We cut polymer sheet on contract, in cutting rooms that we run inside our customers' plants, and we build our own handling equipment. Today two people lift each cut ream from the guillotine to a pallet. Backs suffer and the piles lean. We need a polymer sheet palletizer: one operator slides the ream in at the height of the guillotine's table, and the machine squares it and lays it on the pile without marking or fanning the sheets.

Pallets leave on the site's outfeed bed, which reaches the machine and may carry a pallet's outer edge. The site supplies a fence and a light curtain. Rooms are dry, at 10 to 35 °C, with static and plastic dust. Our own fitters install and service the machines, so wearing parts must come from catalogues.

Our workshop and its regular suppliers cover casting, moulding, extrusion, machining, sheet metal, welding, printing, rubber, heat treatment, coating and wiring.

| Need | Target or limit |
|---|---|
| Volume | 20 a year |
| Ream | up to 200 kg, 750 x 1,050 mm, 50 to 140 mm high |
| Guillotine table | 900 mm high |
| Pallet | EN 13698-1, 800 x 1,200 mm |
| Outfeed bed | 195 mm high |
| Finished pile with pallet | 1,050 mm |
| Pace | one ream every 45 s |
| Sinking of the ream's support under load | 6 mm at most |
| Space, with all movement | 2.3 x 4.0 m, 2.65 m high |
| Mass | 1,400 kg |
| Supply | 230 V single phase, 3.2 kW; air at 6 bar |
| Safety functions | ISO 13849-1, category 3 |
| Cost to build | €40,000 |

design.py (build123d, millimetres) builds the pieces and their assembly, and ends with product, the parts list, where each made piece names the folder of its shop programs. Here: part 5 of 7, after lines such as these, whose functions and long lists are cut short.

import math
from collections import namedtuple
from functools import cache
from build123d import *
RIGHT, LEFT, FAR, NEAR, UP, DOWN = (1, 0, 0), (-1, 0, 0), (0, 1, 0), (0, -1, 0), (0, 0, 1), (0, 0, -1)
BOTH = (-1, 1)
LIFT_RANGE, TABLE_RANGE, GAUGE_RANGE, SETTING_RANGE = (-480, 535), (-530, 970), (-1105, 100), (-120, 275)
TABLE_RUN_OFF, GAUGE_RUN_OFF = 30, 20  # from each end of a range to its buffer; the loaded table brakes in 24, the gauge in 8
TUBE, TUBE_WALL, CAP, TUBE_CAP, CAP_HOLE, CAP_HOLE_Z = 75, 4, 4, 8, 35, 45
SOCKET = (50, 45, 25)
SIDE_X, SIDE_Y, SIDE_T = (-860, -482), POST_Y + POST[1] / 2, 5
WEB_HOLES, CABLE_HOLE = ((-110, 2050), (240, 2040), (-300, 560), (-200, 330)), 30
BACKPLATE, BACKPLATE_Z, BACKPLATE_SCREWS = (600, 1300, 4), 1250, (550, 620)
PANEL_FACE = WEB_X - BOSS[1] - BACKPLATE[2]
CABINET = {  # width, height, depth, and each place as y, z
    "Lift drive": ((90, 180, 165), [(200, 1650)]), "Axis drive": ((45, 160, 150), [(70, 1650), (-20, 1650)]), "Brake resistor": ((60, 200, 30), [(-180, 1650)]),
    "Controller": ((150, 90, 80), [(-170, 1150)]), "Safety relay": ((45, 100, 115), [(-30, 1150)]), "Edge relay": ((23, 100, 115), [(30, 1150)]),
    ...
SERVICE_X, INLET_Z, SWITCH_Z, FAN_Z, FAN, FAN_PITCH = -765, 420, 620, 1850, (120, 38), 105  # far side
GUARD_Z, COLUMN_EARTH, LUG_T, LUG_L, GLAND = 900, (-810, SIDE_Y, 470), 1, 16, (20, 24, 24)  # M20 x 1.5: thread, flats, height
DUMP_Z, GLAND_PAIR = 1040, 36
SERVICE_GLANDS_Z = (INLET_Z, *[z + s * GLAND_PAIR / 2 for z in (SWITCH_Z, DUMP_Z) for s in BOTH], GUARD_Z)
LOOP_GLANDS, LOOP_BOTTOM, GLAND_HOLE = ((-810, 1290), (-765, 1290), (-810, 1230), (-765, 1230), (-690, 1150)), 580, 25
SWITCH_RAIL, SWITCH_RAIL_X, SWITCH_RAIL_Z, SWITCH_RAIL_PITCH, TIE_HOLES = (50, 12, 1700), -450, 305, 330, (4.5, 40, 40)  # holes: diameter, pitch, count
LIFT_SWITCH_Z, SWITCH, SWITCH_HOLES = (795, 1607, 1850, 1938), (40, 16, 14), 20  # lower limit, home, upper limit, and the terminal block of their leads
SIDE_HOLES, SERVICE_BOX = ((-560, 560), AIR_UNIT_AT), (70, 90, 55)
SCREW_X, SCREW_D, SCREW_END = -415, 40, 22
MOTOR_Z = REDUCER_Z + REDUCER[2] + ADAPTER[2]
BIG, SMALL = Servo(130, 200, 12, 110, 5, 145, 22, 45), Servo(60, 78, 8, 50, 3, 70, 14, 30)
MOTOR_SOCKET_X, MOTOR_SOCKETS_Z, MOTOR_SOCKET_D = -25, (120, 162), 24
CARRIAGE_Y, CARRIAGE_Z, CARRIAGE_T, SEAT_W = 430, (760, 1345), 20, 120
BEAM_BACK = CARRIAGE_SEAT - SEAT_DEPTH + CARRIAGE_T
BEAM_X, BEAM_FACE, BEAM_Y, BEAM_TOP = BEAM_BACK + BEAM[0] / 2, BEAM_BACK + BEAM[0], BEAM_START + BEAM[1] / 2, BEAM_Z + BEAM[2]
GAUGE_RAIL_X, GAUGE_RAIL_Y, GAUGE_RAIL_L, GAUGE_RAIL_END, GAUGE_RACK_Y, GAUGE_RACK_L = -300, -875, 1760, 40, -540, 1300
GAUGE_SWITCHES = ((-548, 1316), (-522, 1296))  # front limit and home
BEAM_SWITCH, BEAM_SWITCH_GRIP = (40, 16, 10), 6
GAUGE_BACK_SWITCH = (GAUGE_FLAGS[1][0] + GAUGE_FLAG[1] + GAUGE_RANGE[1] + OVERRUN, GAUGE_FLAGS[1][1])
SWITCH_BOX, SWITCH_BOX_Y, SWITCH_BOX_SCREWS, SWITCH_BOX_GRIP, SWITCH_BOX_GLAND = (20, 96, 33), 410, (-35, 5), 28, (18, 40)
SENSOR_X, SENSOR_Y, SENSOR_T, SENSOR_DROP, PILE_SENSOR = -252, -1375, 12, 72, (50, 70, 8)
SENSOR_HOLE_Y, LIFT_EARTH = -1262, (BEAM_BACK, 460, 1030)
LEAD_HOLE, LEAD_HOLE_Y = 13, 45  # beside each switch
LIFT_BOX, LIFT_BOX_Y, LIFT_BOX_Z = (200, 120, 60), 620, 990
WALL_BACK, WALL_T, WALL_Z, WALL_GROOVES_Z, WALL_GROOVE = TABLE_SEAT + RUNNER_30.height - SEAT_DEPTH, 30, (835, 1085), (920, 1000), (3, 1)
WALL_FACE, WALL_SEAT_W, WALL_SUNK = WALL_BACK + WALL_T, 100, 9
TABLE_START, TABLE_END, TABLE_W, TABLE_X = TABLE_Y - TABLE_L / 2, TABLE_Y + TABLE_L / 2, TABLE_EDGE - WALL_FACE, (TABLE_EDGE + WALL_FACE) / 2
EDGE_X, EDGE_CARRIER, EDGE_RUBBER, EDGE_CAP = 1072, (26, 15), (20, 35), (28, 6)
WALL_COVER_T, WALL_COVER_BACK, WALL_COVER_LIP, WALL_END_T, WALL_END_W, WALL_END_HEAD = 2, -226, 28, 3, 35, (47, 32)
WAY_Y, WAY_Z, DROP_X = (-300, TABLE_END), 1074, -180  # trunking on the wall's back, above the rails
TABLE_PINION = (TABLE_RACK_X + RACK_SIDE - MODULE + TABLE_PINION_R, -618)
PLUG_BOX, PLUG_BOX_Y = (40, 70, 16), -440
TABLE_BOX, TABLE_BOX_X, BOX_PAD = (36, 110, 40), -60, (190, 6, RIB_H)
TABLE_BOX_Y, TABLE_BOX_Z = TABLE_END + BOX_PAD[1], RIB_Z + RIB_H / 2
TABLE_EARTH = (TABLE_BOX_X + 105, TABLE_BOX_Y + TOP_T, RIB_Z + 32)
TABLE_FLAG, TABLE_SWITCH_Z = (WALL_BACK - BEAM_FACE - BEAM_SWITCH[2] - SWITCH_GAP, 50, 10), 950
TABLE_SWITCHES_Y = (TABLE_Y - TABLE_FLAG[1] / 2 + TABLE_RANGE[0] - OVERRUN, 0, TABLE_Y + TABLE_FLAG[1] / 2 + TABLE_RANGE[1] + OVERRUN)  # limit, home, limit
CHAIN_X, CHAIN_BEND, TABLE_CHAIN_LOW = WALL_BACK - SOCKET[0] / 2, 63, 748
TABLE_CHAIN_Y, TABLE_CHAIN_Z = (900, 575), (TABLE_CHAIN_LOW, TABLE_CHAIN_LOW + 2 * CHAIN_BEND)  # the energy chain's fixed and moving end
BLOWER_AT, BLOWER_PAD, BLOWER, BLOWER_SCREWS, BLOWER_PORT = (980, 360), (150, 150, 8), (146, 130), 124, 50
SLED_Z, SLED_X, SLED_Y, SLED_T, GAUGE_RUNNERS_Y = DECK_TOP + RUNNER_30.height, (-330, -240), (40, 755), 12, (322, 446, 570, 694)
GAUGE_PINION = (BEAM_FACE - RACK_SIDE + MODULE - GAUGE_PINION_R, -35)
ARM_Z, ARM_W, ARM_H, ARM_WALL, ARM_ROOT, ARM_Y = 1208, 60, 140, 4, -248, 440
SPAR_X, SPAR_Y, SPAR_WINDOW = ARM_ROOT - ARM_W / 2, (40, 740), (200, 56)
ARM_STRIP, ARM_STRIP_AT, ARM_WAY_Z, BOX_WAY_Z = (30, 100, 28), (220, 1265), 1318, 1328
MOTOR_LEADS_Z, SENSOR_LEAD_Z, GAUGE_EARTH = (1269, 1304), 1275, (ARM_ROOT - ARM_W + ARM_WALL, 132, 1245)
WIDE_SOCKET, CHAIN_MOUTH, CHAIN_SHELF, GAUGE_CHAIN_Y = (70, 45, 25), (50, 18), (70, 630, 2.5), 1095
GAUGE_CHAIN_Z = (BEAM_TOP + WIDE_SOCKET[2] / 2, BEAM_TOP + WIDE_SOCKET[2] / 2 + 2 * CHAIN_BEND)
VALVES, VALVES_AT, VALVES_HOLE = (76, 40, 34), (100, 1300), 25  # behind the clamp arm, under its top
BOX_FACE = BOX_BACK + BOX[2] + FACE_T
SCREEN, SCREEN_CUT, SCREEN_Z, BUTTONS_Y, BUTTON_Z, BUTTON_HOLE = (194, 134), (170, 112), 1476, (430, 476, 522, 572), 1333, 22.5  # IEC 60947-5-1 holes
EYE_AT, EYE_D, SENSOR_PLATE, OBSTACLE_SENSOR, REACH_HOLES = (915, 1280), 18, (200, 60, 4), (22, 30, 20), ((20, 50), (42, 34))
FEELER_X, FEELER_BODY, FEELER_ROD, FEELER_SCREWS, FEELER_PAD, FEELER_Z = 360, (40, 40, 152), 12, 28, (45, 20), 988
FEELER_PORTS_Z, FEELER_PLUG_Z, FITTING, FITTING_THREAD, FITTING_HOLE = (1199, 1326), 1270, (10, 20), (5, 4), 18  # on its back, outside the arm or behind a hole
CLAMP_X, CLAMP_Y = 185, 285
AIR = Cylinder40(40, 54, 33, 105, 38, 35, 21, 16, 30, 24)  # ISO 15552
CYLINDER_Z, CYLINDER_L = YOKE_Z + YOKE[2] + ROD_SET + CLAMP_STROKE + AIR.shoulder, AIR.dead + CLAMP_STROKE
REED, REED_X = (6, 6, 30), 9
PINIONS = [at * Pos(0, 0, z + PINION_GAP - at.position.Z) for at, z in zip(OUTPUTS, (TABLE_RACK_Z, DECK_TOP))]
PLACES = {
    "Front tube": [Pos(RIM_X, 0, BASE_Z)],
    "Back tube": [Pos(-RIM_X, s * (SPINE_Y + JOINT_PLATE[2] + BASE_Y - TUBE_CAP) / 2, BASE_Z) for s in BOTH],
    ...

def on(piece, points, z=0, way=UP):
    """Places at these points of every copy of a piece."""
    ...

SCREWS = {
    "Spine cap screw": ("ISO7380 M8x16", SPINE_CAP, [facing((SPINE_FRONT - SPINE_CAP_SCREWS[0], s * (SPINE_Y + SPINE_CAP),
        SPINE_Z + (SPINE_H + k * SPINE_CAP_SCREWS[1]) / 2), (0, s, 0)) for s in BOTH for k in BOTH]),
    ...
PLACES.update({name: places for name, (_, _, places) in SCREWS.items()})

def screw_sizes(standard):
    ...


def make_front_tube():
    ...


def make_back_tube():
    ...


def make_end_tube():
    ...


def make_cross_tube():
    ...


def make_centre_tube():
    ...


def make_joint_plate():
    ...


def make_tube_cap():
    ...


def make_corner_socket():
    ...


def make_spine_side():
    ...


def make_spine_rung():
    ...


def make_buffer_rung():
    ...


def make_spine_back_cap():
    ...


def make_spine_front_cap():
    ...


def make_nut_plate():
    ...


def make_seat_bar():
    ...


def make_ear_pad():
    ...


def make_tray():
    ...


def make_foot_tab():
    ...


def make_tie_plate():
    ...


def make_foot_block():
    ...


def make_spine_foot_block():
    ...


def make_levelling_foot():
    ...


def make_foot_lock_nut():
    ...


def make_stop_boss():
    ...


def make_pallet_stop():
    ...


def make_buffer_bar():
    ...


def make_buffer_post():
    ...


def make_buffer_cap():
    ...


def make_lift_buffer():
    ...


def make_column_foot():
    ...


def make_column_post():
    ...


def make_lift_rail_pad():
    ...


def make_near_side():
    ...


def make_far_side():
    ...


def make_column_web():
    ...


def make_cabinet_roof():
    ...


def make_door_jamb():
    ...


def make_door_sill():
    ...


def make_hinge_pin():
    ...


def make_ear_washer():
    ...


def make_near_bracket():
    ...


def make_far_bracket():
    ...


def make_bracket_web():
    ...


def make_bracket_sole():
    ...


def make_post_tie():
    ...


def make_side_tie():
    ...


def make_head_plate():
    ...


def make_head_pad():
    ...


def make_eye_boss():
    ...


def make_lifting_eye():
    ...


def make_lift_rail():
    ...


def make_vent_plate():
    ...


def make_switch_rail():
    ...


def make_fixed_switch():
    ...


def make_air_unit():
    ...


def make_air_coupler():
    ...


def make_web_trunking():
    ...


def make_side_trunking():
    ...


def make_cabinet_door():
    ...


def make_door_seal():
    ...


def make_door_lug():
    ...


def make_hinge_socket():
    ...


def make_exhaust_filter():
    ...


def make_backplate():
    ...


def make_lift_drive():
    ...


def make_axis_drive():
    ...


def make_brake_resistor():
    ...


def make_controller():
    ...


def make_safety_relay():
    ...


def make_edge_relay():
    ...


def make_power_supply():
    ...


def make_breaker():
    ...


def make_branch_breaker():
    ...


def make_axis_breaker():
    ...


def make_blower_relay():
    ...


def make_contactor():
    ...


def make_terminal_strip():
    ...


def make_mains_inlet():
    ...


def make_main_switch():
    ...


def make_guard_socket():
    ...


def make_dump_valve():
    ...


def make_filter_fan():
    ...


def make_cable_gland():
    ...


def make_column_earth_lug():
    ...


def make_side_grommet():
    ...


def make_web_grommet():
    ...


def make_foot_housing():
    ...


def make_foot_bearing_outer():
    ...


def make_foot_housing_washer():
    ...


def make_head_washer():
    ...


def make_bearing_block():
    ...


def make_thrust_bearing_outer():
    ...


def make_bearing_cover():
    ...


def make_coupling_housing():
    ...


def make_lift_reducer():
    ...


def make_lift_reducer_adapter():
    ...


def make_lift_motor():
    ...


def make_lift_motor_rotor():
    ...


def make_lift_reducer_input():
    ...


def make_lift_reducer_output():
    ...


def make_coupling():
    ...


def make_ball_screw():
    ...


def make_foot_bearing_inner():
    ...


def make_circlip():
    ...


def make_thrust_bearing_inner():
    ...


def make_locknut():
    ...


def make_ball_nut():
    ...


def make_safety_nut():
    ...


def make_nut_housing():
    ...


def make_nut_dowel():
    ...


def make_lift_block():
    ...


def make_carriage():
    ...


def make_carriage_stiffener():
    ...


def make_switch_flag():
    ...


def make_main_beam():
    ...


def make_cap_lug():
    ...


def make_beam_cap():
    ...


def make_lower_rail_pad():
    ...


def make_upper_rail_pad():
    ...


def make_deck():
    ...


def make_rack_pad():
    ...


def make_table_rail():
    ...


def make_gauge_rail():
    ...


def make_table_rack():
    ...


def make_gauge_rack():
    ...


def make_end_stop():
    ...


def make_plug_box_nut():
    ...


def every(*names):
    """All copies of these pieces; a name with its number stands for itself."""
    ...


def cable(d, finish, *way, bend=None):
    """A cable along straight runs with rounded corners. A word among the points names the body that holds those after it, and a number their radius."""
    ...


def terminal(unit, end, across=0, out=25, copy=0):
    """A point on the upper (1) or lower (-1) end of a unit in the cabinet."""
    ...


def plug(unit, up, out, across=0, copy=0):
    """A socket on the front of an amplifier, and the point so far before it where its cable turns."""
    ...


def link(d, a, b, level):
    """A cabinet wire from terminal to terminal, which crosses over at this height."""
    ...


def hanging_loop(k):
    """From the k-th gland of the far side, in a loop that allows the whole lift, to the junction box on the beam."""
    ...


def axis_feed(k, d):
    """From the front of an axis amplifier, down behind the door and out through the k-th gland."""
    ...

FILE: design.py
def table_chain(dx=0):
    """The bend of the table's energy chain, which lies on its trough; dx is a cable's place across the chain."""
    y = TABLE_CHAIN_Y[1] + TABLE_RANGE[0] / 2 - TABLE_RUN_OFF - CHAIN_BEND
    return (CHAIN_X + dx, y, TABLE_CHAIN_Z[0]), "table", (CHAIN_X + dx, y, TABLE_CHAIN_Z[1])


def gauge_chain(dx=0):
    """The bend of the gauge arm's energy chain, which lies on its shelf."""
    y = GAUGE_CHAIN_Y - GAUGE_RANGE[0] / 2 + GAUGE_RUN_OFF + CHAIN_BEND
    return (SPAR_X + dx, y, GAUGE_CHAIN_Z[0]), "gauge", (SPAR_X + dx, y, GAUGE_CHAIN_Z[1])


def table_feed(d, dx):
    """From the lift's junction box, through the chain, to the table's box."""
    x, y, z, end = BEAM_BACK - LIFT_BOX[2] / 2 + dx, 1050 + dx, LIFT_BOX_Z - 30, TABLE_BOX_Y + 23 - dx
    return cable(d, RUBBER, "lift", (x, LIFT_BOX_Y + LIFT_BOX[0] / 2, z), (x, y, z), (x, y, TABLE_CHAIN_Z[0]), (CHAIN_X + dx, y, TABLE_CHAIN_Z[0]), *table_chain(dx),
                 32, (CHAIN_X + dx, end, TABLE_CHAIN_Z[1]), (TABLE_BOX_X - TABLE_BOX[1] / 2, end, TABLE_BOX_Z + 6), bend=CHAIN_BEND)


def gauge_feed(dx, y):
    """From behind the beam at y, up onto it and through the chain into the spar."""
    x, z = GAUGE_FEED_X + dx, GAUGE_CHAIN_Z[0]
    return 48, (x, y, z), (x, 930 - dx / 2, z), (SPAR_X + dx, 1015 - dx / 2, z), CHAIN_BEND, *gauge_chain(dx), (SPAR_X + dx, 680, GAUGE_CHAIN_Z[1])


def past_feeler(z):
    """Through the gap between the feeler's cylinder and the arm's front wall."""
    return [(FEELER_X + s * FEELER_BODY[0], ARM_Y - FEELER_BODY[1] / 2 - 3, z) for s in BOTH]


def earth(body, lug, *way):
    """A protective conductor from the barrel of an earth lug."""
    return cable(3, "#9bbf1e plastic", body, *[(PLACES[lug][0] * Pos(x, 0, 3)).position for x in (LUG_L, LUG_L + 10)], *way, bend=9)


TABLE_CHAIN_T, GAUGE_CHAIN_T, GAUGE_FEED_X, AIR_DX = 18, 20, BEAM_BACK - LIFT_BOX[2] / 2, -18
ARM_BACK, DUMP_IN_Z, DUMP_COIL_Z = ARM_Y + ARM_W / 2, *SERVICE_GLANDS_Z[3:5]
RUBBER, AIR_TUBE, RED, GREEN = "black rubber", "#8a8d90 plastic", "#c8281e plastic", "#14a05a plastic"
STRIP_ENDS = [ARM_STRIP_AT[0] + s * ARM_STRIP[1] / 2 for s in BOTH]
SWITCH_LINE = (SWITCH_RAIL_X + 15, -SIDE_Y - SWITCH_RAIL[1] - SWITCH[2] / 2)
POWER_PLUG, ENCODER_PLUG = [(SCREW_X + MOTOR_SOCKET_X - MOTOR_SOCKET_D / 2, BIG.side / 2 + 18, MOTOR_Z + z) for z in MOTOR_SOCKETS_Z]
BUTTON_BACK = BOX_FACE - 45
CLAMP_PORTS_Z = (CYLINDER_Z + AIR.cap / 2, CYLINDER_Z + CYLINDER_L - AIR.cap / 2)

# Electrics. Each drawn cable is a sheath with all the cores of its run
#   230 V, 25 A: mains inlet > main switch > C25 breaker > contactor 1 > contactor 2 > terminal strip > lift drive; 3.2 kW connected, 4 mm2.
#   230 V, 10 A: terminal strip > C10 axis breaker > the two axis drives; 1.5 mm2.
#   230 V, 6 A: C6 branch breaker > power supply, and > blower relay > terminal strip > power cores of the control cable > blower; 0.75 mm2.
#   24 V, 5 A: power supply > controller, safety relay, edge relay, the drives' logic, fan, screen and sensors.
#   Safe 24 V: power supply > an auxiliary contact of each contactor, in series > the lift's brake (0.9 A), the valve bank and the blower relay's coil.
#   Earth: inlet > the column's stud > door, terminal strip and backplate > earth cores > a stud each on the beam, the table, the plug box's cover and the gauge arm, on masked spots.
#   The table's stud also holds the tab of its glued-on skin.
#   Lift motor, 12 A and 24 A at its torque limit, and its brake: lift drive, 2.5 mm2 through the web. Its encoder: the conduit over the head.
#   Table motor, 2.8 A and 7 A at its limit, and its encoder: axis drive 1 > hanging loops > lift box > table chain > table box > plug box > red and green lead.
#   Gauge motor and its encoder, the same: axis drive 2 > hanging loops > lift box > gauge chain > arm strip > red and green lead.
#   Two limits and a home switch on each servo axis, the pile, pallet, obstacle and cylinder sensors, buttons, screen and valves: the controller, by the control cable.
#   Safety inputs, category 3: the emergency stop, the outside stop, the fence's door, the light curtain and the edge relay each have a two-channel input of the safety relay.
#   The 8k2 safety edge goes by two cores of the control cable to the edge relay, which opens when it is pressed or its lead breaks.
#   Safety outputs: at once, the dump valve vents clamp and feeler, and the drives brake at their torque limit (stop category 1).
#   After 0.3 s both channels of each drive's safe torque off open, both contactors drop and the brake closes. Their mirror contacts and the dump valve's switch are read at each reset.
#   The machine runs only inside the site's fence and light curtain.
#   These, and the stop, reset and start station outside the fence, plug into the guard socket; the box on the arm is for setting.
#   Air, 6 bar: air unit > dump valve > one tube through hanging loop and gauge chain > valve bank > clamp and feeler cylinders. Vented, the foot lies on with its 72 N.
CABLES = [
    cable(12, RUBBER, (SERVICE_X, SIDE_Y + SIDE_T, INLET_Z), (SERVICE_X, 265, INLET_Z), (SERVICE_X, 265, SERVICE_GLANDS_Z[1]),
        (SERVICE_X, SIDE_Y + SIDE_T, SERVICE_GLANDS_Z[1])),
    cable(12, RUBBER, (SERVICE_X, SIDE_Y + SIDE_T, SERVICE_GLANDS_Z[2]), (SERVICE_X, 270, SERVICE_GLANDS_Z[2]),
        (*terminal("Breaker", -1, out=45)[:2], SERVICE_GLANDS_Z[2]), terminal("Breaker", -1, out=45)),
    cable(8, "grey plastic", (SERVICE_X, SIDE_Y + SIDE_T, GUARD_Z), (SERVICE_X, 280, GUARD_Z), (*terminal("Safety relay", -1, out=106)[:2], GUARD_Z),
        terminal("Safety relay", -1, out=106)),
    earth("ground", "Column earth lug", (COLUMN_EARTH[0], 300, 496), (SERVICE_X - 4, 300, INLET_Z), (SERVICE_X - 4, SIDE_Y + SIDE_T, INLET_Z)),
    earth("ground", "Column earth lug", (-835, 320, 1060), (*terminal("Terminal strip", -1, 80, 15)[:2], 1060), terminal("Terminal strip", -1, 80, 15)),
    earth("ground", "Door earth lug", (-880, 270, 400), (-835, 285, 400), (-822, 325, 500), (COLUMN_EARTH[0], SIDE_Y - 3, COLUMN_EARTH[2] + LUG_L)),
    earth("lift", "Lift earth lug", (BEAM_BACK - 6, LIFT_BOX_Y - LIFT_BOX[0] / 2, LIFT_EARTH[2])),
    earth("table", "Table earth lug", (TABLE_BOX_X + TABLE_BOX[1] / 2, TABLE_BOX_Y + 8, TABLE_EARTH[2])),
    earth("table", "Cover earth lug", (DROP_X, PLUG_BOX_Y + 19, WALL_Z[1] - 14), (DROP_X, PLUG_BOX_Y + 19, WALL_Z[1] + WALL_COVER_T)),
    earth("gauge", "Gauge earth lug", (GAUGE_EARTH[0] + 8, STRIP_ENDS[0] + 12, GAUGE_EARTH[2] - 8),
        (GAUGE_EARTH[0] + 8, STRIP_ENDS[0] + 12, ARM_STRIP_AT[1] - ARM_STRIP[0] / 2)),
    link(8, terminal("Breaker", 1, -8), terminal("Contactor", 1, 14), 900),
    link(8, terminal("Breaker", 1, 8, 60), terminal("Branch breaker", 1, 0, 60), 890),
    link(5, terminal("Branch breaker", -1, 8, 60), terminal("Power supply", -1, 15, 60), 680),
    link(5, terminal("Branch breaker", -1, -8, 45), terminal("Blower relay", -1, 0, 45), 715),
    link(5, terminal("Blower relay", 1, 0, 18), terminal("Terminal strip", -1, -70, 18), 950),
    link(3, terminal("Blower relay", 1, 0, 55), terminal("Controller", -1, 55, 55), 930),
    link(8, terminal("Contactor", -1, 14), terminal("Contactor", -1, -14, copy=1), 720),
    link(8, terminal("Contactor", 1, 0, 38, 1), terminal("Terminal strip", -1, -40, 35), 1020),
    link(8, terminal("Terminal strip", 1, -30), terminal("Lift drive", -1, 20), 1400),
    link(8, terminal("Terminal strip", 1, -50), terminal("Axis breaker", -1), 1315),
    *[link(8, terminal("Axis breaker", 1, 8 * s), terminal("Axis drive", -1, -14 * s, copy=k), 1500) for k, s in enumerate(BOTH)],
    link(4, terminal("Terminal strip", 1, 70, 8), (PANEL_FACE - 5, BACKPLATE_SCREWS[0] / 2, BACKPLATE_Z + 8), 1320),  # earth
    link(4, terminal("Power supply", 1, -15), terminal("Controller", -1, 25), 1000),
    link(4, terminal("Power supply", 1, 0, 90), terminal("Safety relay", -1, 0, 90), 1040),
    *[link(4, terminal("Safety relay", -1, -16 * k, 75), terminal("Contactor", 1, 0, 75, k), 980 - 12 * k) for k in range(2)],  # coils and mirror contacts
    *[link(4, terminal("Safety relay", 1, -16, out), terminal(drive, -1, 12, out, k), 1530)
      for drive, k, out in (("Lift drive", 0, 105), ("Axis drive", 0, 95), ("Axis drive", 1, 85))],  # quick stop and safe torque off
    link(4, terminal("Safety relay", 1, 8, 60), terminal("Edge relay", 1, 0, 60), 1230),
    link(4, terminal("Edge relay", -1, 0, 10), terminal("Terminal strip", -1, -82, 10), 1070),
    link(4, terminal("Safety relay", 1, 0, 38), terminal("Terminal strip", 1, -85, 38), 1298),
    link(3, terminal("Power supply", -1, -10, 80), terminal("Contactor", -1, -14, 80, 1), 705),  # safe 24 V
    link(3, terminal("Contactor", 1, 14, 58, 1), terminal("Contactor", 1, -10, 58), 860),
    cable(3, "grey plastic", terminal("Contactor", -1, 0, 12), *[(PANEL_FACE - 12, y, z) for y, z in ((45, 740), (80, 740), (80, 1000), (105, 1100))],
        terminal("Terminal strip", -1, -55, 12)),
    link(3, terminal("Terminal strip", 1, 0, 10), terminal("Lift drive", -1, 0, 10), 1420),
    cable(7, "grey plastic", (SERVICE_X, SIDE_Y + SIDE_T, DUMP_COIL_Z), (*terminal("Safety relay", -1, 15, 106)[:2], DUMP_COIL_Z), terminal("Safety relay", -1, 15, 106)),
    link(6, terminal("Controller", 1, 60, 14), terminal("Terminal strip", 1, -62, 14), 1345),
    link(5, terminal("Controller", 1, 30, 55), terminal("Axis drive", -1, -10, 55, 1), 1480),
    link(5, terminal("Axis drive", 1, 0, 90, 1), terminal("Axis drive", 1, -10, 90), 1780),
    link(5, terminal("Axis drive", 1, 10, 90), terminal("Lift drive", 1, -30, 90), 1780),
    link(6, terminal("Lift drive", 1, -30, 18), terminal("Brake resistor", 1, 0, 18), 1820),
    cable(4, "grey plastic", terminal("Terminal strip", 1, 84, 35), (PANEL_FACE - 35, 244, 1460), (SERVICE_X, 300, 1460), (SERVICE_X, 300, FAN_Z - 50),
        (SERVICE_X, SIDE_Y + SIDE_T, FAN_Z - 50)),
    cable(12, RUBBER, *plug("Lift drive", 50, 50, 25), (PANEL_FACE - 215, *WEB_HOLES[1]), (-580, *WEB_HOLES[1]), (-500, 110, 2040), (-500, *POWER_PLUG[1:]),
        POWER_PLUG, bend=42),
    cable(16, RUBBER, *plug("Lift drive", 50, 58, -20), (PANEL_FACE - 223, 180, 2050), (-803, *WEB_HOLES[0]), (-590, *WEB_HOLES[0]), (-530, -20, 2050),
        (-530, -20, 1925), (-530, 100, 1925), (-530, *ENCODER_PLUG[1:]), ENCODER_PLUG, bend=56),
    *[axis_feed(k, d) for k, d in enumerate((9, 7, 9, 7))],
    cable(12, RUBBER, terminal("Terminal strip", -1, 60, PANEL_FACE - LOOP_GLANDS[4][0]), (LOOP_GLANDS[4][0], 220, LOOP_GLANDS[4][1]), *hanging_loop(4), bend=60),
    cable(8, AIR_TUBE, (SIDE_HOLES[1][0], -SIDE_Y - SIDE_T, SIDE_HOLES[1][1]), (SIDE_HOLES[1][0], -150, SIDE_HOLES[1][1]), (-800, 230, SIDE_HOLES[1][1]),
        (-800, 230, DUMP_IN_Z), (SERVICE_X, 300, DUMP_IN_Z), (SERVICE_X, SIDE_Y + SIDE_T, DUMP_IN_Z), bend=40),
    cable(8, AIR_TUBE, (SERVICE_X, SIDE_Y + SIDE_T + SERVICE_BOX[2], DUMP_Z - 25), (SERVICE_X, 500, DUMP_Z - 25), (SERVICE_X, 500, LOOP_BOTTOM), "lift",
        (GAUGE_FEED_X + AIR_DX, 500, LOOP_BOTTOM), *gauge_feed(AIR_DX, 500), 28, (SPAR_X - 12, 540, ARM_WAY_Z - 5), (SPAR_X - 12, ARM_Y - 4, ARM_WAY_Z - 5),
        (0, ARM_Y - 4, ARM_WAY_Z - 5), (VALVES_AT[0] + 4, ARM_Y - 4, VALVES_AT[1]), (VALVES_AT[0] + 4, ARM_BACK, VALVES_AT[1]), bend=60),

    *[cable(4, "grey plastic", (*SWITCH_LINE, low + SWITCH[0] / 2), (*SWITCH_LINE, high - SWITCH[0] / 2)) for low, high in zip(LIFT_SWITCH_Z, LIFT_SWITCH_Z[1:])],
    cable(4, "grey plastic", (*SWITCH_LINE, LIFT_SWITCH_Z[0] - SWITCH[0] / 2), (SWITCH_LINE[0], -372, 560), (SIDE_HOLES[0][0], -372, 560),
        (SIDE_HOLES[0][0], *WEB_HOLES[2]), (-720, *WEB_HOLES[2]), (-720, -235, 1000), terminal("Controller", -1, -65, 42)),
    cable(6, RUBBER, *[at.position for at in on("Pallet sensor", [(-SWITCH[0] / 2, 0), (-55, 0)], SWITCH[2] / 2)], (40, -240, 227), (-230, -60, 256),
        (-540, -170, 285), (-590, *WEB_HOLES[3]), (-740, *WEB_HOLES[3]), (-740, -215, 600), terminal("Controller", -1, -45, 62)),
    cable(4, RUBBER, "lift", (BEAM_BACK, LIFT_BOX_Y - 5, LIFT_BOX_Z - 5), (BEAM_X, LIFT_BOX_Y - 5, LIFT_BOX_Z - 5), (SENSOR_X, SENSOR_HOLE_Y, 925),
        (SENSOR_X, SENSOR_HOLE_Y, 845), (SENSOR_X, -1310, 814), (SENSOR_X, SENSOR_Y + 40, 814)),
    *[cable(3, RUBBER, "lift", (BEAM_BACK, LIFT_BOX_Y + dy, LIFT_BOX_Z + 3), (BEAM_X + dy, LIFT_BOX_Y + dy, LIFT_BOX_Z + 3),
        (BEAM_X + dy, y + LEAD_HOLE_Y, TABLE_SWITCH_Z), (BEAM_FACE + 8, y + LEAD_HOLE_Y, TABLE_SWITCH_Z), (BEAM_FACE + 8, y + BEAM_SWITCH[0] / 2, TABLE_SWITCH_Z), bend=9)
      for y, dy in zip(TABLE_SWITCHES_Y, (-5, 0, 5))],
    *[cable(3, RUBBER, "lift", (BEAM_BACK + 8, y + BEAM_SWITCH[0] / 2, z), (BEAM_BACK + 8, y + LEAD_HOLE_Y, z), (x, y + LEAD_HOLE_Y, z), (x, -405, z),
        (x, -405, 1080), (x, end, 1080), (x, end, 1200), (BEAM_BACK - 14, end, CARRIAGE_Z[1]), bend=9)
      for (y, z), x, end in zip(GAUGE_SWITCHES, (-362, -368), (445, 451))],
    cable(3, RUBBER, "lift", (BEAM_BACK + 4, GAUGE_BACK_SWITCH[0] + BEAM_SWITCH[0] / 2, GAUGE_BACK_SWITCH[1]), (BEAM_BACK + 4, 442, GAUGE_BACK_SWITCH[1]),
        (BEAM_BACK - 6, 442, CARRIAGE_Z[1]), bend=9),
    cable(6, RUBBER, "lift", (BEAM_BACK - CARRIAGE_T / 2, SWITCH_BOX_Y + SWITCH_BOX[1] / 2 + 30, CARRIAGE_Z[1] + 1), (BEAM_BACK - 12, LIFT_BOX_Y - 60, 1100),
        (BEAM_BACK - 12, LIFT_BOX_Y - 60, LIFT_BOX_Z + LIFT_BOX[1] / 2)),
    # The table's energy chain is 44 wide and 36 x 13 inside, the gauge's 62 wide and 52 x 15 inside; their cables are rated to bend at five diameters.
    # With their end links, which clip into the sockets and grip the cables, they are drawn by their thickness
    cable(TABLE_CHAIN_T, "black plastic", "lift", (CHAIN_X, TABLE_CHAIN_Y[0] + SOCKET[1], TABLE_CHAIN_Z[0]), *table_chain(),
        (CHAIN_X, TABLE_CHAIN_Y[1] + SOCKET[1], TABLE_CHAIN_Z[1]), bend=CHAIN_BEND),
    cable(GAUGE_CHAIN_T, "black plastic", "lift", (SPAR_X, GAUGE_CHAIN_Y - WIDE_SOCKET[1], GAUGE_CHAIN_Z[0]), *gauge_chain(),
        (SPAR_X, SPAR_Y[1] + CAP, GAUGE_CHAIN_Z[1]), bend=CHAIN_BEND),
    *[table_feed(d, dx) for d, dx in ((9, -11), (7, 0), (10, 11))],
    *[cable(7, RUBBER, "table", (x, TABLE_BOX_Y + TABLE_BOX[2], TABLE_BOX_Z), (x, y, TABLE_BOX_Z), (WALL_FACE - dx, y, TABLE_BOX_Z), (WALL_FACE - dx, y, WAY_Z),
        (DROP_X - dx, TABLE_END + 20, WAY_Z), (DROP_X - dx, PLUG_BOX_Y + 15, WAY_Z), (DROP_X - dx, PLUG_BOX_Y - 8, WALL_Z[1] + WALL_COVER_T))
      for x, y, dx in ((-85, 725, -4), (-70, 740, 4))],
    cable(5, RED, "table", (TABLE_PINION[0] - 6, PLUG_BOX_Y - PLUG_BOX[1] / 2, 1100), (TABLE_PINION[0] - 6, -501, 1100), (TABLE_PINION[0] - 6, -501, 1132)),
    cable(5, GREEN, "table", (TABLE_PINION[0] + 6, -440, 1103), (TABLE_PINION[0] + 6, -467, 1118), (TABLE_PINION[0] + 6, -467, 1134)),
    cable(7, RUBBER, "table", (TABLE_BOX_X + TABLE_BOX[1] / 2, TABLE_END + 14, 850), (BLOWER_AT[0], TABLE_END + 14, 850), (BLOWER_AT[0], TABLE_END + 14, 785),
        (BLOWER_AT[0], BLOWER_AT[1] + BLOWER[0] / 2, 785)),
    cable(4, RUBBER, "table", (TABLE_BOX_X + TABLE_BOX[1] / 2, TABLE_END + 22, 860), (1020, TABLE_END + 22, 860), (1020, TABLE_END + 22, 728),
        (EDGE_X, TABLE_END + 18, 728), (EDGE_X, TABLE_END, 728)),
    *[cable(d, RUBBER, "lift", (GAUGE_FEED_X + dx, LIFT_BOX_Y + 60, LIFT_BOX_Z + LIFT_BOX[1] / 2), *gauge_feed(dx, LIFT_BOX_Y + 60),
        (SPAR_X + dx, 400, ARM_STRIP_AT[1]), (SPAR_X - 15 + 0.7 * dx, STRIP_ENDS[1], ARM_STRIP_AT[1])) for d, dx in ((9, -6), (7, 5), (10, 17))],
    *[cable(5, colour, "gauge", (SPAR_X - 8, STRIP_ENDS[0], z0), (SPAR_X - 8, 130, z0), (GAUGE_PINION[0], 70, z1), (GAUGE_PINION[0], y, z1))
        for colour, z0, y, z1 in zip((RED, GREEN), (1258, 1274), (3, 1), MOTOR_LEADS_Z)],
    cable(4, RUBBER, "gauge", (SPAR_X - 6, 245, 1280), (SPAR_X - 6, 245, ARM_WAY_Z - 6), (SPAR_X - 6, ARM_Y + 4, ARM_WAY_Z - 6), (0, ARM_Y + 4, ARM_WAY_Z - 6),
        (VALVES_AT[0] - 5, ARM_Y + 4, VALVES_AT[1]), (VALVES_AT[0] - 5, ARM_BACK, VALVES_AT[1])),
    cable(5.5, RUBBER, "gauge", (SPAR_X - 18, 235, 1280), (SPAR_X - 18, 235, ARM_WAY_Z + 4), (SPAR_X - 18, ARM_Y, ARM_WAY_Z + 4), (0, ARM_Y, 1335),
        *past_feeler(1335), (520, ARM_Y, 1333), (580, ARM_Y, 1332), (570, ARM_Y, SCREEN_Z), (BOX_FACE - 34, ARM_Y, SCREEN_Z), bend=28),
    cable(4, RUBBER, "gauge", (SPAR_X - 18, 255, 1280), (SPAR_X - 18, 255, 1302), (SPAR_X - 18, 330, 1302), (SPAR_X - 9, ARM_Y + 8, ARM_WAY_Z),
        (0, ARM_Y + 9, 1326), *past_feeler(1326), (520, ARM_Y + 8, 1328), (568, ARM_Y + 8, 1328), (568, BUTTONS_Y[3], BUTTON_Z), (BUTTON_BACK, BUTTONS_Y[3], BUTTON_Z)),
    *[cable(3, colour, "gauge", (BUTTON_BACK, y, BUTTON_Z), (BUTTON_BACK - 13, y, BUTTON_Z), (BUTTON_BACK - 13, y, 1440), (BOX_FACE - 34, y, 1440))
      for button in BUTTONS_Y[:3] for colour, y in ((RED, button - 3), ("grey plastic", button + 3))],
    cable(4, RUBBER, "gauge", (SPAR_X - 2, STRIP_ENDS[1], 1277), (SPAR_X, 620, SENSOR_LEAD_Z), (SPAR_X, SPAR_Y[1] + 32, SENSOR_LEAD_Z), (100, 684, 1225),
        (EYE_AT[0], 684, 1225), (EYE_AT[0], 684, EYE_AT[1] - OBSTACLE_SENSOR[0] / 2)),
    *[cable(d, finish, "gauge", (VALVES_AT[0] + VALVES[0] / 2, ARM_BACK + 28, VALVES_AT[1] + dz), (240, ARM_BACK + 28, VALVES_AT[1] + dz), (315, ARM_BACK + 28, z),
        (FEELER_X, ARM_BACK + 28, z), (FEELER_X, ARM_Y + FEELER_BODY[1] / 2 + seat, z))
      for d, finish, dz, z, seat in ((4, AIR_TUBE, -12, FEELER_PORTS_Z[0], 6), (4, AIR_TUBE, 12, FEELER_PORTS_Z[1], 6), (3, RUBBER, 0, FEELER_PLUG_Z, 0))],
    # The clamp's two tubes and its reed lead come over the arm and stay behind the guide rods.
    # They are coiled, and stretch over the whole setting; they are drawn straight
    *[cable(d, finish, "gauge", (x, ARM_BACK + VALVES[2] / 2, VALVES_AT[1] + VALVES[1] / 2), (x, ARM_BACK + VALVES[2] / 2, 1365), (x, 420, 1365), "clamp head", *end, bend=20)
      for d, finish, x, end in (
          (6, AIR_TUBE, VALVES_AT[0] - 10, [(CLAMP_X, 352, 1365), (CLAMP_X, 352, CLAMP_PORTS_Z[0]), (CLAMP_X, CLAMP_Y + AIR.side / 2 - 6, CLAMP_PORTS_Z[0])]),
          (3, RUBBER, VALVES_AT[0], [(CLAMP_X + REED_X, 352, 1365), (CLAMP_X + REED_X, 352, 1245), (CLAMP_X + REED_X, CLAMP_Y + (AIR.side + REED[1]) / 2, 1245)]),
          (6, AIR_TUBE, VALVES_AT[0] - 25, [(40, 360, 1365), (40, 360, CLAMP_PORTS_Z[1]), (CLAMP_X, 365, CLAMP_PORTS_Z[1]),
              (CLAMP_X, CLAMP_Y + AIR.side / 2 - 6, CLAMP_PORTS_Z[1])]))],
]


def put(way, *names, travel=None):
    """One step for each of these pieces, or for each tuple of pieces that go in together."""
    return [{"put": every(*name) if isinstance(name, tuple) else every(name), "from": way, "travel": travel or 300} for name in names]


def led(path, *names):
    """One step for pieces that come in by several straight moves, given from their place outward."""
    return [{"put": every(*names), "path": path}]


def singly(way, *names, travel=None):
    return put(way, *every(*names), travel=travel)


def along_z(*names, sign=1, travel=None):
    """Steps for screws and other pieces that come in along their own z."""
    steps = []
    for name in names:
        piece, ways = name.rpartition("-")[0] or name, {}
        for copy in every(name):
            at = PLACES[piece][int(copy.rpartition("-")[2]) - 1]
            ways.setdefault(tuple(round(sign * v) for v in Plane(at).z_dir), []).append(copy)
        reach = travel or (screw_sizes(SCREWS[piece][0])[2] + 20 if piece in SCREWS else 60)
        steps += [{"put": copies, "from": way, "travel": reach} for way, copies in ways.items()]
    return steps


def group(name, way, *steps, travel=600):
    return [{"group": name, "steps": [step for some in steps for step in some]},
        {"put": [f"@{name}"], **({"path": way} if isinstance(way, list) else {"from": way, "travel": travel})}]


def small_drive(axis, k, motor_way):
    """Reducer, pinion and motor go onto their plate."""
    return [*put(UP, (f"{axis} reducer", f"{axis} reducer output", f"{axis} reducer input")), *along_z(f"{axis} reducer screw"), *put(DOWN, f"{axis} pinion"),
            *put(tuple(Plane(PINIONS[k - 1]).x_dir), f"Pinion set screw-{k}", travel=60),
            *put(motor_way, (f"{axis} motor", f"{axis} motor rotor", f"{axis} encoder")), *along_z(f"{axis} motor screw", travel=110)]


def roller_end(k, way):
    return put(way, f"Roller plug-{k}", (f"Roller bearing outer-{k}", f"Roller bearing inner-{k}"), f"Roller stub-{k}")


ORDER = [
    *singly(UP, "Spine side-1", "Spine rung", "Buffer rung", "Spine side-2", "Spine back cap", *every("Joint plate")[:-1]), *along_z("Joint screw"),
    *singly(UP, "Cross tube", "Centre tube", "Back tube", every("Joint plate")[-1]),
    *[step for k in (1, 2) for step in group(f"end tube {k}", UP, put(UP, f"End tube-{k}"), put(LEFT, f"Nut plate-{2 * k - 1}"), put(RIGHT, f"Nut plate-{2 * k}"))],
    *put(RIGHT, tuple(every("Nut plate")[4:])), *put(UP, "Front tube"),
    *put(UP, "Tube cap", "Corner socket", "Foot tab", "Seat bar", "Ear pad", "Stop boss", "Tray"), *put(DOWN, "Spine foot block", "Foot block"),
    *along_z("Tab screw", "Tie plate", "Tie screw"), *put(DOWN, "Foot lock nut", "Levelling foot"), *put(RIGHT, "Spine front cap"), *along_z("Spine cap screw"),
    *group("buffers", UP, put(UP, "Buffer bar", "Buffer post", "Buffer cap", "Lift buffer")), *along_z("Buffer bar screw"),
    *group("column", UP,
           put(UP, "Column foot"), group("near post", UP, put(RIGHT, "Column post-1", "Lift rail pad-1")),
               group("far post", UP, put(RIGHT, "Column post-2", "Lift rail pad-2")),
           put(NEAR, "Near side"), put(FAR, "Far side"), put(LEFT, "Column web", "Backplate boss", "Door jamb", "Door sill", "Hinge pin"), put(UP, "Cabinet roof"),
           group("head", UP, put(UP, "Head plate", "Bracket sole", "Bracket web", "Post tie", "Side tie", "Near bracket", "Far bracket", "Eye boss"))),
    *put(UP, "Lifting eye"), *put(DOWN, "Head pad"), *led([(0, 0, 60), (-300, 0, 0)], *every("Column bolt")[:4]),
        *led([(0, 0, 200), (300, 0, 0)], *every("Column bolt")[4:]), *along_z("Ear washer", "Ear bolt"),
    *put(UP, "Pallet stop"), *along_z("Pallet stop screw", "Lift rail", "Lift rail screw"), *singly(UP, "Lift block", travel=1500),
    *group("ball screw", RIGHT,
           put(UP, ("Ball screw", "Ball nut", "Safety nut")), put(UP, "Nut housing", travel=900), along_z("Ball nut screw", "Nut dowel"),
           put(DOWN, ("Foot bearing inner", "Foot bearing outer"), "Circlip", "Foot housing"), travel=500),
    *along_z("Foot housing washer", "Foot housing screw"), *put(UP, "Bearing block", *zip(every("Thrust bearing outer"), every("Thrust bearing inner")), "Locknut",
        "Bearing cover"),
    *along_z("Bearing cover screw"), *put(UP, "Coupling"), *along_z("Coupling screw-1"),
    *group("lift reducer", UP, put(UP, "Coupling housing", ("Lift reducer", "Lift reducer adapter", "Lift reducer output", "Lift reducer input")),
        along_z("Lift reducer screw", travel=120)),
    *along_z("Head washer", "Head bolt"), *along_z("Coupling screw-2", travel=90), *put(UP, ("Lift motor", "Lift motor rotor")), *along_z("Lift motor screw", travel=250),
    *group("lift frame", RIGHT,
           put(UP, "Main beam"), put(RIGHT, "Lower rail pad", "Upper rail pad", "Table stop"), put(UP, "Deck", "Rack pad", "Gauge stop", "Beam chain socket", "Chain shelf"),
           put(NEAR, "Cap lug-1", "Cap lug-2"), put(FAR, "Cap lug-3", "Cap lug-4"), put(DOWN, "Trough hanger", "Trough"), put(RIGHT, "Lift chain socket"),
           put(LEFT, "Carriage", "Switch flag"), put(UP, "Carriage stiffener", "Upper beam"), put(NEAR, "Upper cap lug"), travel=1500),
    *along_z("Lift block screw", "Nut housing screw", "Beam cap", "Beam cap screw", "Table rail", "Table rail screw", "Gauge rail", "Gauge rail screw"),
    *along_z("Beam grommet", "Upper beam grommet", "Beam switch", "Beam switch screw"),
    *put(RIGHT, "Table rack", "Gauge rack"), *put(NEAR, ("Table block-1", "Table block-2"), travel=800), *put(FAR, ("Table block-3", "Table block-4"), travel=1200),
    *[step for copy, y in [*zip(every("Gauge block"), GAUGE_RUNNERS_Y)][::-1] for step in led([(0, GAUGE_RAIL_Y - 70 - y, 0), (0, 0, 300)], copy)],
    *along_z("Rack screw", "End stop", "End stop screw", "Table buffer", "Switch box", "Switch box screw"),
    *along_z("Lift junction box", "Lift box screw", "Lift earth lug", "Lift earth screw"),
    *put(DOWN, "Sensor bracket"), *along_z("Sensor bracket screw"), *put(DOWN, "Pile sensor"), *along_z("Pile sensor screw"),
    *group("inner post", [(0, -120, 0), (0, 0, 300)], put(RIGHT, "Inner post", "Post cheek")), *along_z("Inner post screw", "Cheek screw", "Frame plug"),
    *group("extension", NEAR, put(NEAR, "Upper beam cap", "Extension", "Extension head")), *along_z("Upper cap screw"),
    *group("outer post", NEAR, put(UP, "Post foot", "Outer post")), *along_z("Post foot screw", "Outer post screw", "Gauge buffer"),
    *put(RIGHT, "Extension strip"), *along_z("Extension strip screw"),
    *group("table", RIGHT,
           put(DOWN, "Table deck", "Table edge rim", "Table end rim", "Table rib"), put(LEFT, "Wall"), put(DOWN, "Table bottom", "Blower pad"),
               put(NEAR, "Nose bar"), put(RIGHT, "Skirt"),
           put(FAR, "Table box pad"), put(LEFT, "Table flag", "Striker", "Table chain socket", "Wall trunking"),
           put(UP, "Table top", "Air valve"), along_z("Blower", "Blower screw", "Edge carrier", "Edge screw"), put(FAR, "Safety edge", travel=1800), put(NEAR, "Edge cap"),
               along_z("Table junction box", "Table box screw", "Table earth lug", "Table earth screw"),
           put(NEAR, "Inner roller block"), along_z("Inner block screw", "Inner block plug", travel=110),
           group("roller", NEAR, put(RIGHT, "Roller tube", "Roller sleeve", travel=1300), roller_end(1, LEFT), roller_end(2, RIGHT)),
           put(RIGHT, "Block dowel", "Outer roller block"), along_z("Outer block screw", "Outer stub screw", "Inner stub screw", travel=80),
           group("table drive", UP, put(DOWN, "Drive plate", "Drive lug"), small_drive("Table", 1, FAR)),
           led([(0, 0, -90), (-100, 0, 0)], "Drive shim"), along_z("Drive lug screw"), travel=1500),
    *along_z("Table block screw"), *put(NEAR, "Wall end plate", travel=450), *along_z("Wall end screw"), *put(RIGHT, "Short wall cover"),
    *group("long cover", [(0, 0, 10), (300, 0, 0)], put(UP, "Long wall cover", "Plug box"), along_z("Plug box screw", "Cover earth screw"),
        put(DOWN, "Plug box nut", "Cover earth lug", "Cover earth nut")), *along_z("Wall cover screw"),
    *group("gauge arm", [(0, 0, 80), (600, 0, 0)],
           put(UP, "Sled", "Sled post", "Spar", "Spar front cap", "Spar back cap", "Gauge chain socket", "Gauge flag"),
           put(RIGHT, "Clamp arm", "Box flange", "Arm bridge"), put(DOWN, "Gauge arm", "Gauge hanger"), put(RIGHT, "Gauge arm cap"),
           along_z("Lead grommet", "Spar grommet-2"), put(DOWN, "Motor plate", "Nip guard"), along_z("Motor plate washer", "Motor plate screw", travel=240),
           along_z("Nip guard screw"), small_drive("Gauge", 2, UP), led([(-25, 0, 0), (0, 0, -53), (0, -200, 0), (100, 0, 0)], "Spar grommet-1"),
           along_z("Arm terminal strip", "Arm strip screw", "Gauge earth lug", "Gauge earth screw", travel=100), along_z("Spar lid", "Spar lid screw"),
           put(NEAR, "Gauge plate", "Gauge rib", travel=80), along_z("Gauge screw"),
           group("apron", NEAR, put(NEAR, "Wide apron", "Apron gusset"), travel=60), along_z("Narrow apron", "Apron screw"),
               put(NEAR, "Wiper strip"), along_z("Wiper screw"), put(NEAR, "Wiper pad", "Wiper lip"), travel=400),
    *along_z("Gauge block screw", travel=240), *along_z("Valve bank", "Valve bank screw"),
    *put(DOWN, ("Feeler cylinder", "Feeler piston"), travel=170), *along_z("Feeler screw", "Feeler fitting"), *put(DOWN, "Feeler rod", "Feeler collar", "Feeler tip", travel=50),
    *put(NEAR, "Slot rail", travel=100), *along_z("Slot rail screw", travel=90),
    *group("clamp", RIGHT,
           put(UP, "Clamp shelf", "Clamp cheek", "Clamp gusset", "Clamp crown", "Clamp back plate", "Shelf pin"), along_z("Shelf pin screw"),
           put(UP, "Guide tube"), along_z("Guide screw", travel=100), put(UP, "Ball bush", "Guide cap", "Cylinder spacer",
               ("Clamp cylinder", "Clamp piston"), travel=450), along_z("Cylinder screw", travel=120),
           put(DOWN, "Rod end nut", "Yoke"), group("clamp foot", DOWN, put(UP, "Clamp foot", "Foot post", "Guide rod"), along_z("Clamp foot screw")),
           along_z("Yoke screw", "Rod cap", "Rod cap screw"), put(DOWN, "Clamp sole"), put(UP, "Cylinder hood"), along_z("Hood washer", "Hood screw", travel=100),
           put(FAR, "Slide plate"), along_z("Back plate screw"), put(FAR, "Slide key"), along_z("Slide key screw", "Lock screw"), travel=1200),
    *along_z("Setting stop"), *put(RIGHT, "Rail end cover"), *along_z("Rail end screw"),
    *group("operator box", UP, put(RIGHT, "Operator box", "Box strip", "Box tab")), *along_z("Box screw", "Box grommet", travel=120),
    *group("operator panel", RIGHT, put(RIGHT, "Operator panel", "Touch screen"), along_z("Screen screw"),
        put(RIGHT, "Stop button", "Start button", "Emergency stop collar", "Emergency stop"), put(LEFT, "Button nut")),
    *along_z("Panel screw"),
    *group("arm end cover", RIGHT, put(UP, "Sensor guard-2", "Guard rail", "Sensor guard-1", "Sensor guard lid"), put(FAR, "Sensor plate"),
        put(RIGHT, "End plate"), along_z("Obstacle sensor", "Obstacle sensor screw")),
    *along_z("End plate screw"), *put(UP, "Switch rail", travel=1900), *along_z("Switch rail screw", "Fixed switch", "Switch terminal block", "Pallet sensor",
        "Fixed switch screw", "Vent plate", "Vent screw", "Air unit", "Air unit screw", "Air coupler"),
    *put(UP, "Web trunking", "Side trunking"), *along_z("Cable gland", "Column earth lug", "Column earth screw", "Mains inlet", "Main switch", "Guard socket",
        "Dump valve", "Service screw", "Filter fan", "Fan screw", "Side grommet", "Web grommet"),
    *put(LEFT, "Backplate"), *along_z("Backplate screw", *CABINET, "Cabinet screw", travel=250), *put(LEFT, "Door seal"),
    *group("door", [(0, 0, 30), (-300, 0, 0)], put(LEFT, "Cabinet door", "Door lug", "Hinge socket", "Exhaust filter"),
        along_z("Exhaust screw", "Door earth screw", "Door earth lug", "Door nut")), *along_z("Door screw"),
]

# Screws are class 10.9 or better, and take medium thread locker on the moving links.
# MAG fillet and plug welds, TIG on thin sheet: each piece, and those that it is welded to where they touch.
WELDS = {
    "Spine side": ("Spine rung", "Buffer rung", "Spine back cap", "Joint plate", "Ear pad", "Stop boss", "Tray", "Spine foot block"),
    "Spine rung": ("Seat bar", "Spine foot block", "Joint plate"), "Joint plate": ("Cross tube", "Centre tube", "Back tube", "Front tube"),
    "End tube": ("Cross tube", "Back tube", "Front tube"), "Front tube": ("Tube cap", "Corner socket", "Foot tab"),
        "Back tube": ("Tube cap", "Corner socket", "Foot tab"),
    "Buffer post": ("Buffer bar", "Buffer cap"),
    "Column foot": ("Column post", "Near side", "Far side", "Column web"), "Column post": ("Lift rail pad", "Near side", "Far side", "Post tie"),
    "Near side": ("Column web", "Cabinet roof", "Door jamb", "Side tie"), "Far side": ("Column web", "Cabinet roof", "Door jamb", "Side tie"),
    "Column web": ("Cabinet roof", "Backplate boss", "Near bracket", "Far bracket", "Bracket web"), "Door jamb": ("Door sill", "Hinge pin"),
    "Cabinet door": ("Door lug", "Hinge socket"), "Bracket web": ("Near bracket", "Far bracket", "Bracket sole", "Post tie", "Side tie"),
    "Bracket sole": ("Head plate",), "Eye boss": ("Near bracket", "Far bracket"),
    "Main beam": ("Lower rail pad", "Upper rail pad", "Deck", "Rack pad", "Cap lug", "Carriage", "Trough hanger", "Beam chain socket", "Chain shelf", "Table stop",
        "Gauge stop"),
    "Carriage": ("Carriage stiffener", "Switch flag", "Upper beam"), "Upper beam": ("Upper cap lug",), "Extension": ("Upper beam cap", "Extension head"),
    "Post foot": ("Outer post",), "Inner post": ("Post cheek",),
    "Table deck": ("Table edge rim", "Table end rim", "Table rib", "Wall", "Nose bar", "Skirt"),
    "Wall": ("Table end rim", "Table rib", "Table flag", "Striker", "Table chain socket"),
    "Table end rim": ("Table box pad",), "Nut plate": ("End tube", "Spine side"), "Trough": ("Trough hanger", "Lift chain socket"), "Wide apron": ("Apron gusset",),
    "Table bottom": ("Table edge rim", "Table end rim", "Table rib", "Wall", "Blower pad", "Nose bar", "Skirt"), "Drive plate": ("Drive lug",),
    "Sled": ("Sled post",), "Spar": ("Sled post", "Spar front cap", "Spar back cap", "Gauge flag", "Clamp arm", "Arm bridge"),
        "Spar back cap": ("Gauge chain socket",), "Clamp arm": ("Box flange",), "Gauge arm": ("Arm bridge", "Gauge hanger", "Gauge arm cap"),
    "Operator box": ("Box strip", "Box tab"), "Sensor guard": ("Sensor guard lid", "Guard rail", "Sensor plate", "End plate"),
    "Clamp shelf": ("Clamp cheek", "Clamp gusset", "Clamp back plate"), "Clamp cheek": ("Clamp gusset", "Clamp crown"), "Clamp crown": ("Clamp back plate",),
}
PRESSED = {
    "Table deck": ("Air valve",), "Nose bar": ("Block dowel",), "Nut housing": ("Nut dowel",), "Roller stub": ("Roller bearing inner",),
    "Roller plug": ("Roller bearing outer",), "Guide tube": ("Guide cap",), "Edge carrier": ("Safety edge",),
}
CLAMPED = {"Coupling": ("Ball screw", "Lift reducer output")}
GLUED = {"Table deck": ("Table top",), "Head plate": ("Head pad",), "Roller tube": ("Roller sleeve", "Roller plug"), "Clamp foot": ("Clamp sole",),
    "Wiper strip": ("Wiper pad", "Wiper lip"), "Column web": ("Web trunking",), "Side trunking": ("Near side", "Far side"), "Wall": ("Wall trunking",),
         "Door seal": ("Door jamb", "Door sill"), "Edge carrier": ("Edge cap",)}


def joint(name, kind, parent, at, axis, span=None, moves=None, **more):
    return {"name": name, "type": kind, "on": parent, "moves": moves or name, "at": list(at), "axis": axis, **({"range": span} if span else {}), **more}


def thrust(torque, ratio, radius):
    """Newtons at an axis from N m at its motor, through gearing of 85% efficiency."""
    return round(0.85 * torque * ratio * 1000 / radius)


if __name__ == "__main__":
    assembly = Compound(children=[
        *[at * make_front_tube() for at in PLACES["Front tube"]],  # Front tube
        *[at * make_back_tube() for at in PLACES["Back tube"]],  # Back tube
        *[at * make_end_tube() for at in PLACES["End tube"]],  # End tube
        *[at * make_cross_tube() for at in PLACES["Cross tube"]],  # Cross tube
        *[at * make_centre_tube() for at in PLACES["Centre tube"]],  # Centre tube
        *[at * make_joint_plate() for at in PLACES["Joint plate"]],  # Joint plate
        *[at * make_tube_cap() for at in PLACES["Tube cap"]],  # Tube cap
        *[at * make_corner_socket() for at in PLACES["Corner socket"]],  # Corner socket
        *[at * make_spine_side() for at in PLACES["Spine side"]],  # Spine side
        *[at * make_spine_rung() for at in PLACES["Spine rung"]],  # Spine rung
        *[at * make_buffer_rung() for at in PLACES["Buffer rung"]],  # Buffer rung
        *[at * make_spine_back_cap() for at in PLACES["Spine back cap"]],  # Spine back cap
        *[at * make_spine_front_cap() for at in PLACES["Spine front cap"]],  # Spine front cap
        *[at * make_nut_plate() for at in PLACES["Nut plate"]],  # Nut plate
        *[at * make_seat_bar() for at in PLACES["Seat bar"]],  # Seat bar
        *[at * make_ear_pad() for at in PLACES["Ear pad"]],  # Ear pad
        *[at * make_tray() for at in PLACES["Tray"]],  # Tray
        *[at * make_foot_tab() for at in PLACES["Foot tab"]],  # Foot tab
        *[at * make_tie_plate() for at in PLACES["Tie plate"]],  # Tie plate
        *[at * make_foot_block() for at in PLACES["Foot block"]],  # Foot block
        *[at * make_spine_foot_block() for at in PLACES["Spine foot block"]],  # Spine foot block
        *[at * make_levelling_foot() for at in PLACES["Levelling foot"]],  # Levelling foot
        *[at * make_foot_lock_nut() for at in PLACES["Foot lock nut"]],  # Foot lock nut
        *[at * make_stop_boss() for at in PLACES["Stop boss"]],  # Stop boss
        *[at * make_pallet_stop() for at in PLACES["Pallet stop"]],  # Pallet stop
        *[at * make_buffer_bar() for at in PLACES["Buffer bar"]],  # Buffer bar
        *[at * make_buffer_post() for at in PLACES["Buffer post"]],  # Buffer post
        *[at * make_buffer_cap() for at in PLACES["Buffer cap"]],  # Buffer cap
        *[at * make_lift_buffer() for at in PLACES["Lift buffer"]],  # Lift buffer
        *[at * make_column_foot() for at in PLACES["Column foot"]],  # Column foot
        *[at * make_column_post() for at in PLACES["Column post"]],  # Column post
        *[at * make_lift_rail_pad() for at in PLACES["Lift rail pad"]],  # Lift rail pad
        *[at * make_near_side() for at in PLACES["Near side"]],  # Near side
        *[at * make_far_side() for at in PLACES["Far side"]],  # Far side
        *[at * make_column_web() for at in PLACES["Column web"]],  # Column web
        *[at * make_cabinet_roof() for at in PLACES["Cabinet roof"]],  # Cabinet roof
        *[at * make_door_jamb() for at in PLACES["Door jamb"]],  # Door jamb
        *[at * make_door_sill() for at in PLACES["Door sill"]],  # Door sill
        *[at * make_hinge_pin() for at in PLACES["Hinge pin"]],  # Hinge pin
        *[at * make_ear_washer() for at in PLACES["Ear washer"]],  # Ear washer
        *[at * make_stop_boss() for at in PLACES["Backplate boss"]],  # Backplate boss
        *[at * make_near_bracket() for at in PLACES["Near bracket"]],  # Near bracket
        *[at * make_far_bracket() for at in PLACES["Far bracket"]],  # Far bracket
        *[at * make_bracket_web() for at in PLACES["Bracket web"]],  # Bracket web
        *[at * make_bracket_sole() for at in PLACES["Bracket sole"]],  # Bracket sole
        *[at * make_post_tie() for at in PLACES["Post tie"]],  # Post tie
        *[at * make_side_tie() for at in PLACES["Side tie"]],  # Side tie
        *[at * make_head_plate() for at in PLACES["Head plate"]],  # Head plate
        *[at * make_head_pad() for at in PLACES["Head pad"]],  # Head pad
        *[at * make_eye_boss() for at in PLACES["Eye boss"]],  # Eye boss
        *[at * make_lifting_eye() for at in PLACES["Lifting eye"]],  # Lifting eye
        *[at * make_lift_rail() for at in PLACES["Lift rail"]],  # Lift rail
        *[at * make_vent_plate() for at in PLACES["Vent plate"]],  # Vent plate
        *[at * make_switch_rail() for at in PLACES["Switch rail"]],  # Switch rail
        *[at * make_fixed_switch() for at in PLACES["Fixed switch"]],  # Fixed switch
        *[at * make_fixed_switch() for at in PLACES["Switch terminal block"]],  # Switch terminal block
        *[at * make_fixed_switch() for at in PLACES["Pallet sensor"]],  # Pallet sensor
        *[at * make_air_unit() for at in PLACES["Air unit"]],  # Air unit
        *[at * make_air_coupler() for at in PLACES["Air coupler"]],  # Air coupler
        *[at * make_web_trunking() for at in PLACES["Web trunking"]],  # Web trunking
        *[at * make_side_trunking() for at in PLACES["Side trunking"]],  # Side trunking
        *[at * make_cabinet_door() for at in PLACES["Cabinet door"]],  # Cabinet door
        *[at * make_door_seal() for at in PLACES["Door seal"]],  # Door seal
        *[at * make_door_lug() for at in PLACES["Door lug"]],  # Door lug
        *[at * make_hinge_socket() for at in PLACES["Hinge socket"]],  # Hinge socket
        *[at * make_exhaust_filter() for at in PLACES["Exhaust filter"]],  # Exhaust filter
        *[at * make_column_earth_lug() for at in PLACES["Door earth lug"]],  # Door earth lug
        *[at * make_plug_box_nut() for at in PLACES["Door nut"]],  # Door nut
        *[at * make_backplate() for at in PLACES["Backplate"]],  # Backplate
        *[at * make_lift_drive() for at in PLACES["Lift drive"]],  # Lift drive
        *[at * make_axis_drive() for at in PLACES["Axis drive"]],  # Axis drive
        *[at * make_brake_resistor() for at in PLACES["Brake resistor"]],  # Brake resistor
        *[at * make_controller() for at in PLACES["Controller"]],  # Controller
        *[at * make_safety_relay() for at in PLACES["Safety relay"]],  # Safety relay
        *[at * make_edge_relay() for at in PLACES["Edge relay"]],  # Edge relay
        *[at * make_power_supply() for at in PLACES["Power supply"]],  # Power supply
        *[at * make_breaker() for at in PLACES["Breaker"]],  # Breaker
        *[at * make_branch_breaker() for at in PLACES["Branch breaker"]],  # Branch breaker
        *[at * make_axis_breaker() for at in PLACES["Axis breaker"]],  # Axis breaker
        *[at * make_blower_relay() for at in PLACES["Blower relay"]],  # Blower relay
        *[at * make_contactor() for at in PLACES["Contactor"]],  # Contactor
        *[at * make_terminal_strip() for at in PLACES["Terminal strip"]],  # Terminal strip
        *[at * make_mains_inlet() for at in PLACES["Mains inlet"]],  # Mains inlet
        *[at * make_main_switch() for at in PLACES["Main switch"]],  # Main switch
        *[at * make_guard_socket() for at in PLACES["Guard socket"]],  # Guard socket
        *[at * make_dump_valve() for at in PLACES["Dump valve"]],  # Dump valve
        *[at * make_filter_fan() for at in PLACES["Filter fan"]],  # Filter fan
        *[at * make_cable_gland() for at in PLACES["Cable gland"]],  # Cable gland
        *[at * make_column_earth_lug() for at in PLACES["Column earth lug"]],  # Column earth lug
        *[at * make_side_grommet() for at in PLACES["Side grommet"]],  # Side grommet
        *[at * make_web_grommet() for at in PLACES["Web grommet"]],  # Web grommet
        *[at * make_foot_housing() for at in PLACES["Foot housing"]],  # Foot housing
        *[at * make_foot_bearing_outer() for at in PLACES["Foot bearing outer"]],  # Foot bearing outer
        *[at * make_foot_housing_washer() for at in PLACES["Foot housing washer"]],  # Foot housing washer
        *[at * make_head_washer() for at in PLACES["Head washer"]],  # Head washer
        *[at * make_bearing_block() for at in PLACES["Bearing block"]],  # Bearing block
        *[at * make_thrust_bearing_outer() for at in PLACES["Thrust bearing outer"]],  # Thrust bearing outer
        *[at * make_bearing_cover() for at in PLACES["Bearing cover"]],  # Bearing cover
        *[at * make_coupling_housing() for at in PLACES["Coupling housing"]],  # Coupling housing
        *[at * make_lift_reducer() for at in PLACES["Lift reducer"]],  # Lift reducer
        *[at * make_lift_reducer_adapter() for at in PLACES["Lift reducer adapter"]],  # Lift reducer adapter
        *[at * make_lift_motor() for at in PLACES["Lift motor"]],  # Lift motor
        *[at * make_lift_motor_rotor() for at in PLACES["Lift motor rotor"]],  # Lift motor rotor
        *[at * make_lift_reducer_input() for at in PLACES["Lift reducer input"]],  # Lift reducer input
        *[at * make_lift_reducer_output() for at in PLACES["Lift reducer output"]],  # Lift reducer output
        *[at * make_coupling() for at in PLACES["Coupling"]],  # Coupling
        *[at * make_ball_screw() for at in PLACES["Ball screw"]],  # Ball screw
        *[at * make_foot_bearing_inner() for at in PLACES["Foot bearing inner"]],  # Foot bearing inner
        *[at * make_circlip() for at in PLACES["Circlip"]],  # Circlip

        *[at * make_thrust_bearing_inner() for at in PLACES["Thrust bearing inner"]],  # Thrust bearing inner
        *[at * make_locknut() for at in PLACES["Locknut"]],  # Locknut
        *[at * make_ball_nut() for at in PLACES["Ball nut"]],  # Ball nut
        *[at * make_safety_nut() for at in PLACES["Safety nut"]],  # Safety nut
        *[at * make_nut_housing() for at in PLACES["Nut housing"]],  # Nut housing
        *[at * make_nut_dowel() for at in PLACES["Nut dowel"]],  # Nut dowel
        *[at * make_lift_block() for at in PLACES["Lift block"]],  # Lift block
        *[at * make_carriage() for at in PLACES["Carriage"]],  # Carriage
        *[at * make_carriage_stiffener() for at in PLACES["Carriage stiffener"]],  # Carriage stiffener
        *[at * make_switch_flag() for at in PLACES["Switch flag"]],  # Switch flag
        *[at * make_main_beam() for at in PLACES["Main beam"]],  # Main beam
        *[at * make_cap_lug() for at in PLACES["Cap lug"]],  # Cap lug
        *[at * make_beam_cap() for at in PLACES["Beam cap"]],  # Beam cap
        *[at * make_lower_rail_pad() for at in PLACES["Lower rail pad"]],  # Lower rail pad
        *[at * make_upper_rail_pad() for at in PLACES["Upper rail pad"]],  # Upper rail pad
        *[at * make_deck() for at in PLACES["Deck"]],  # Deck
        *[at * make_rack_pad() for at in PLACES["Rack pad"]],  # Rack pad
        *[at * make_table_rail() for at in PLACES["Table rail"]],  # Table rail
        *[at * make_gauge_rail() for at in PLACES["Gauge rail"]],  # Gauge rail
        *[at * make_table_rack() for at in PLACES["Table rack"]],  # Table rack
        *[at * make_gauge_rack() for at in PLACES["Gauge rack"]],  # Gauge rack
        *[at * make_end_stop() for at in PLACES["End stop"]],  # End stop
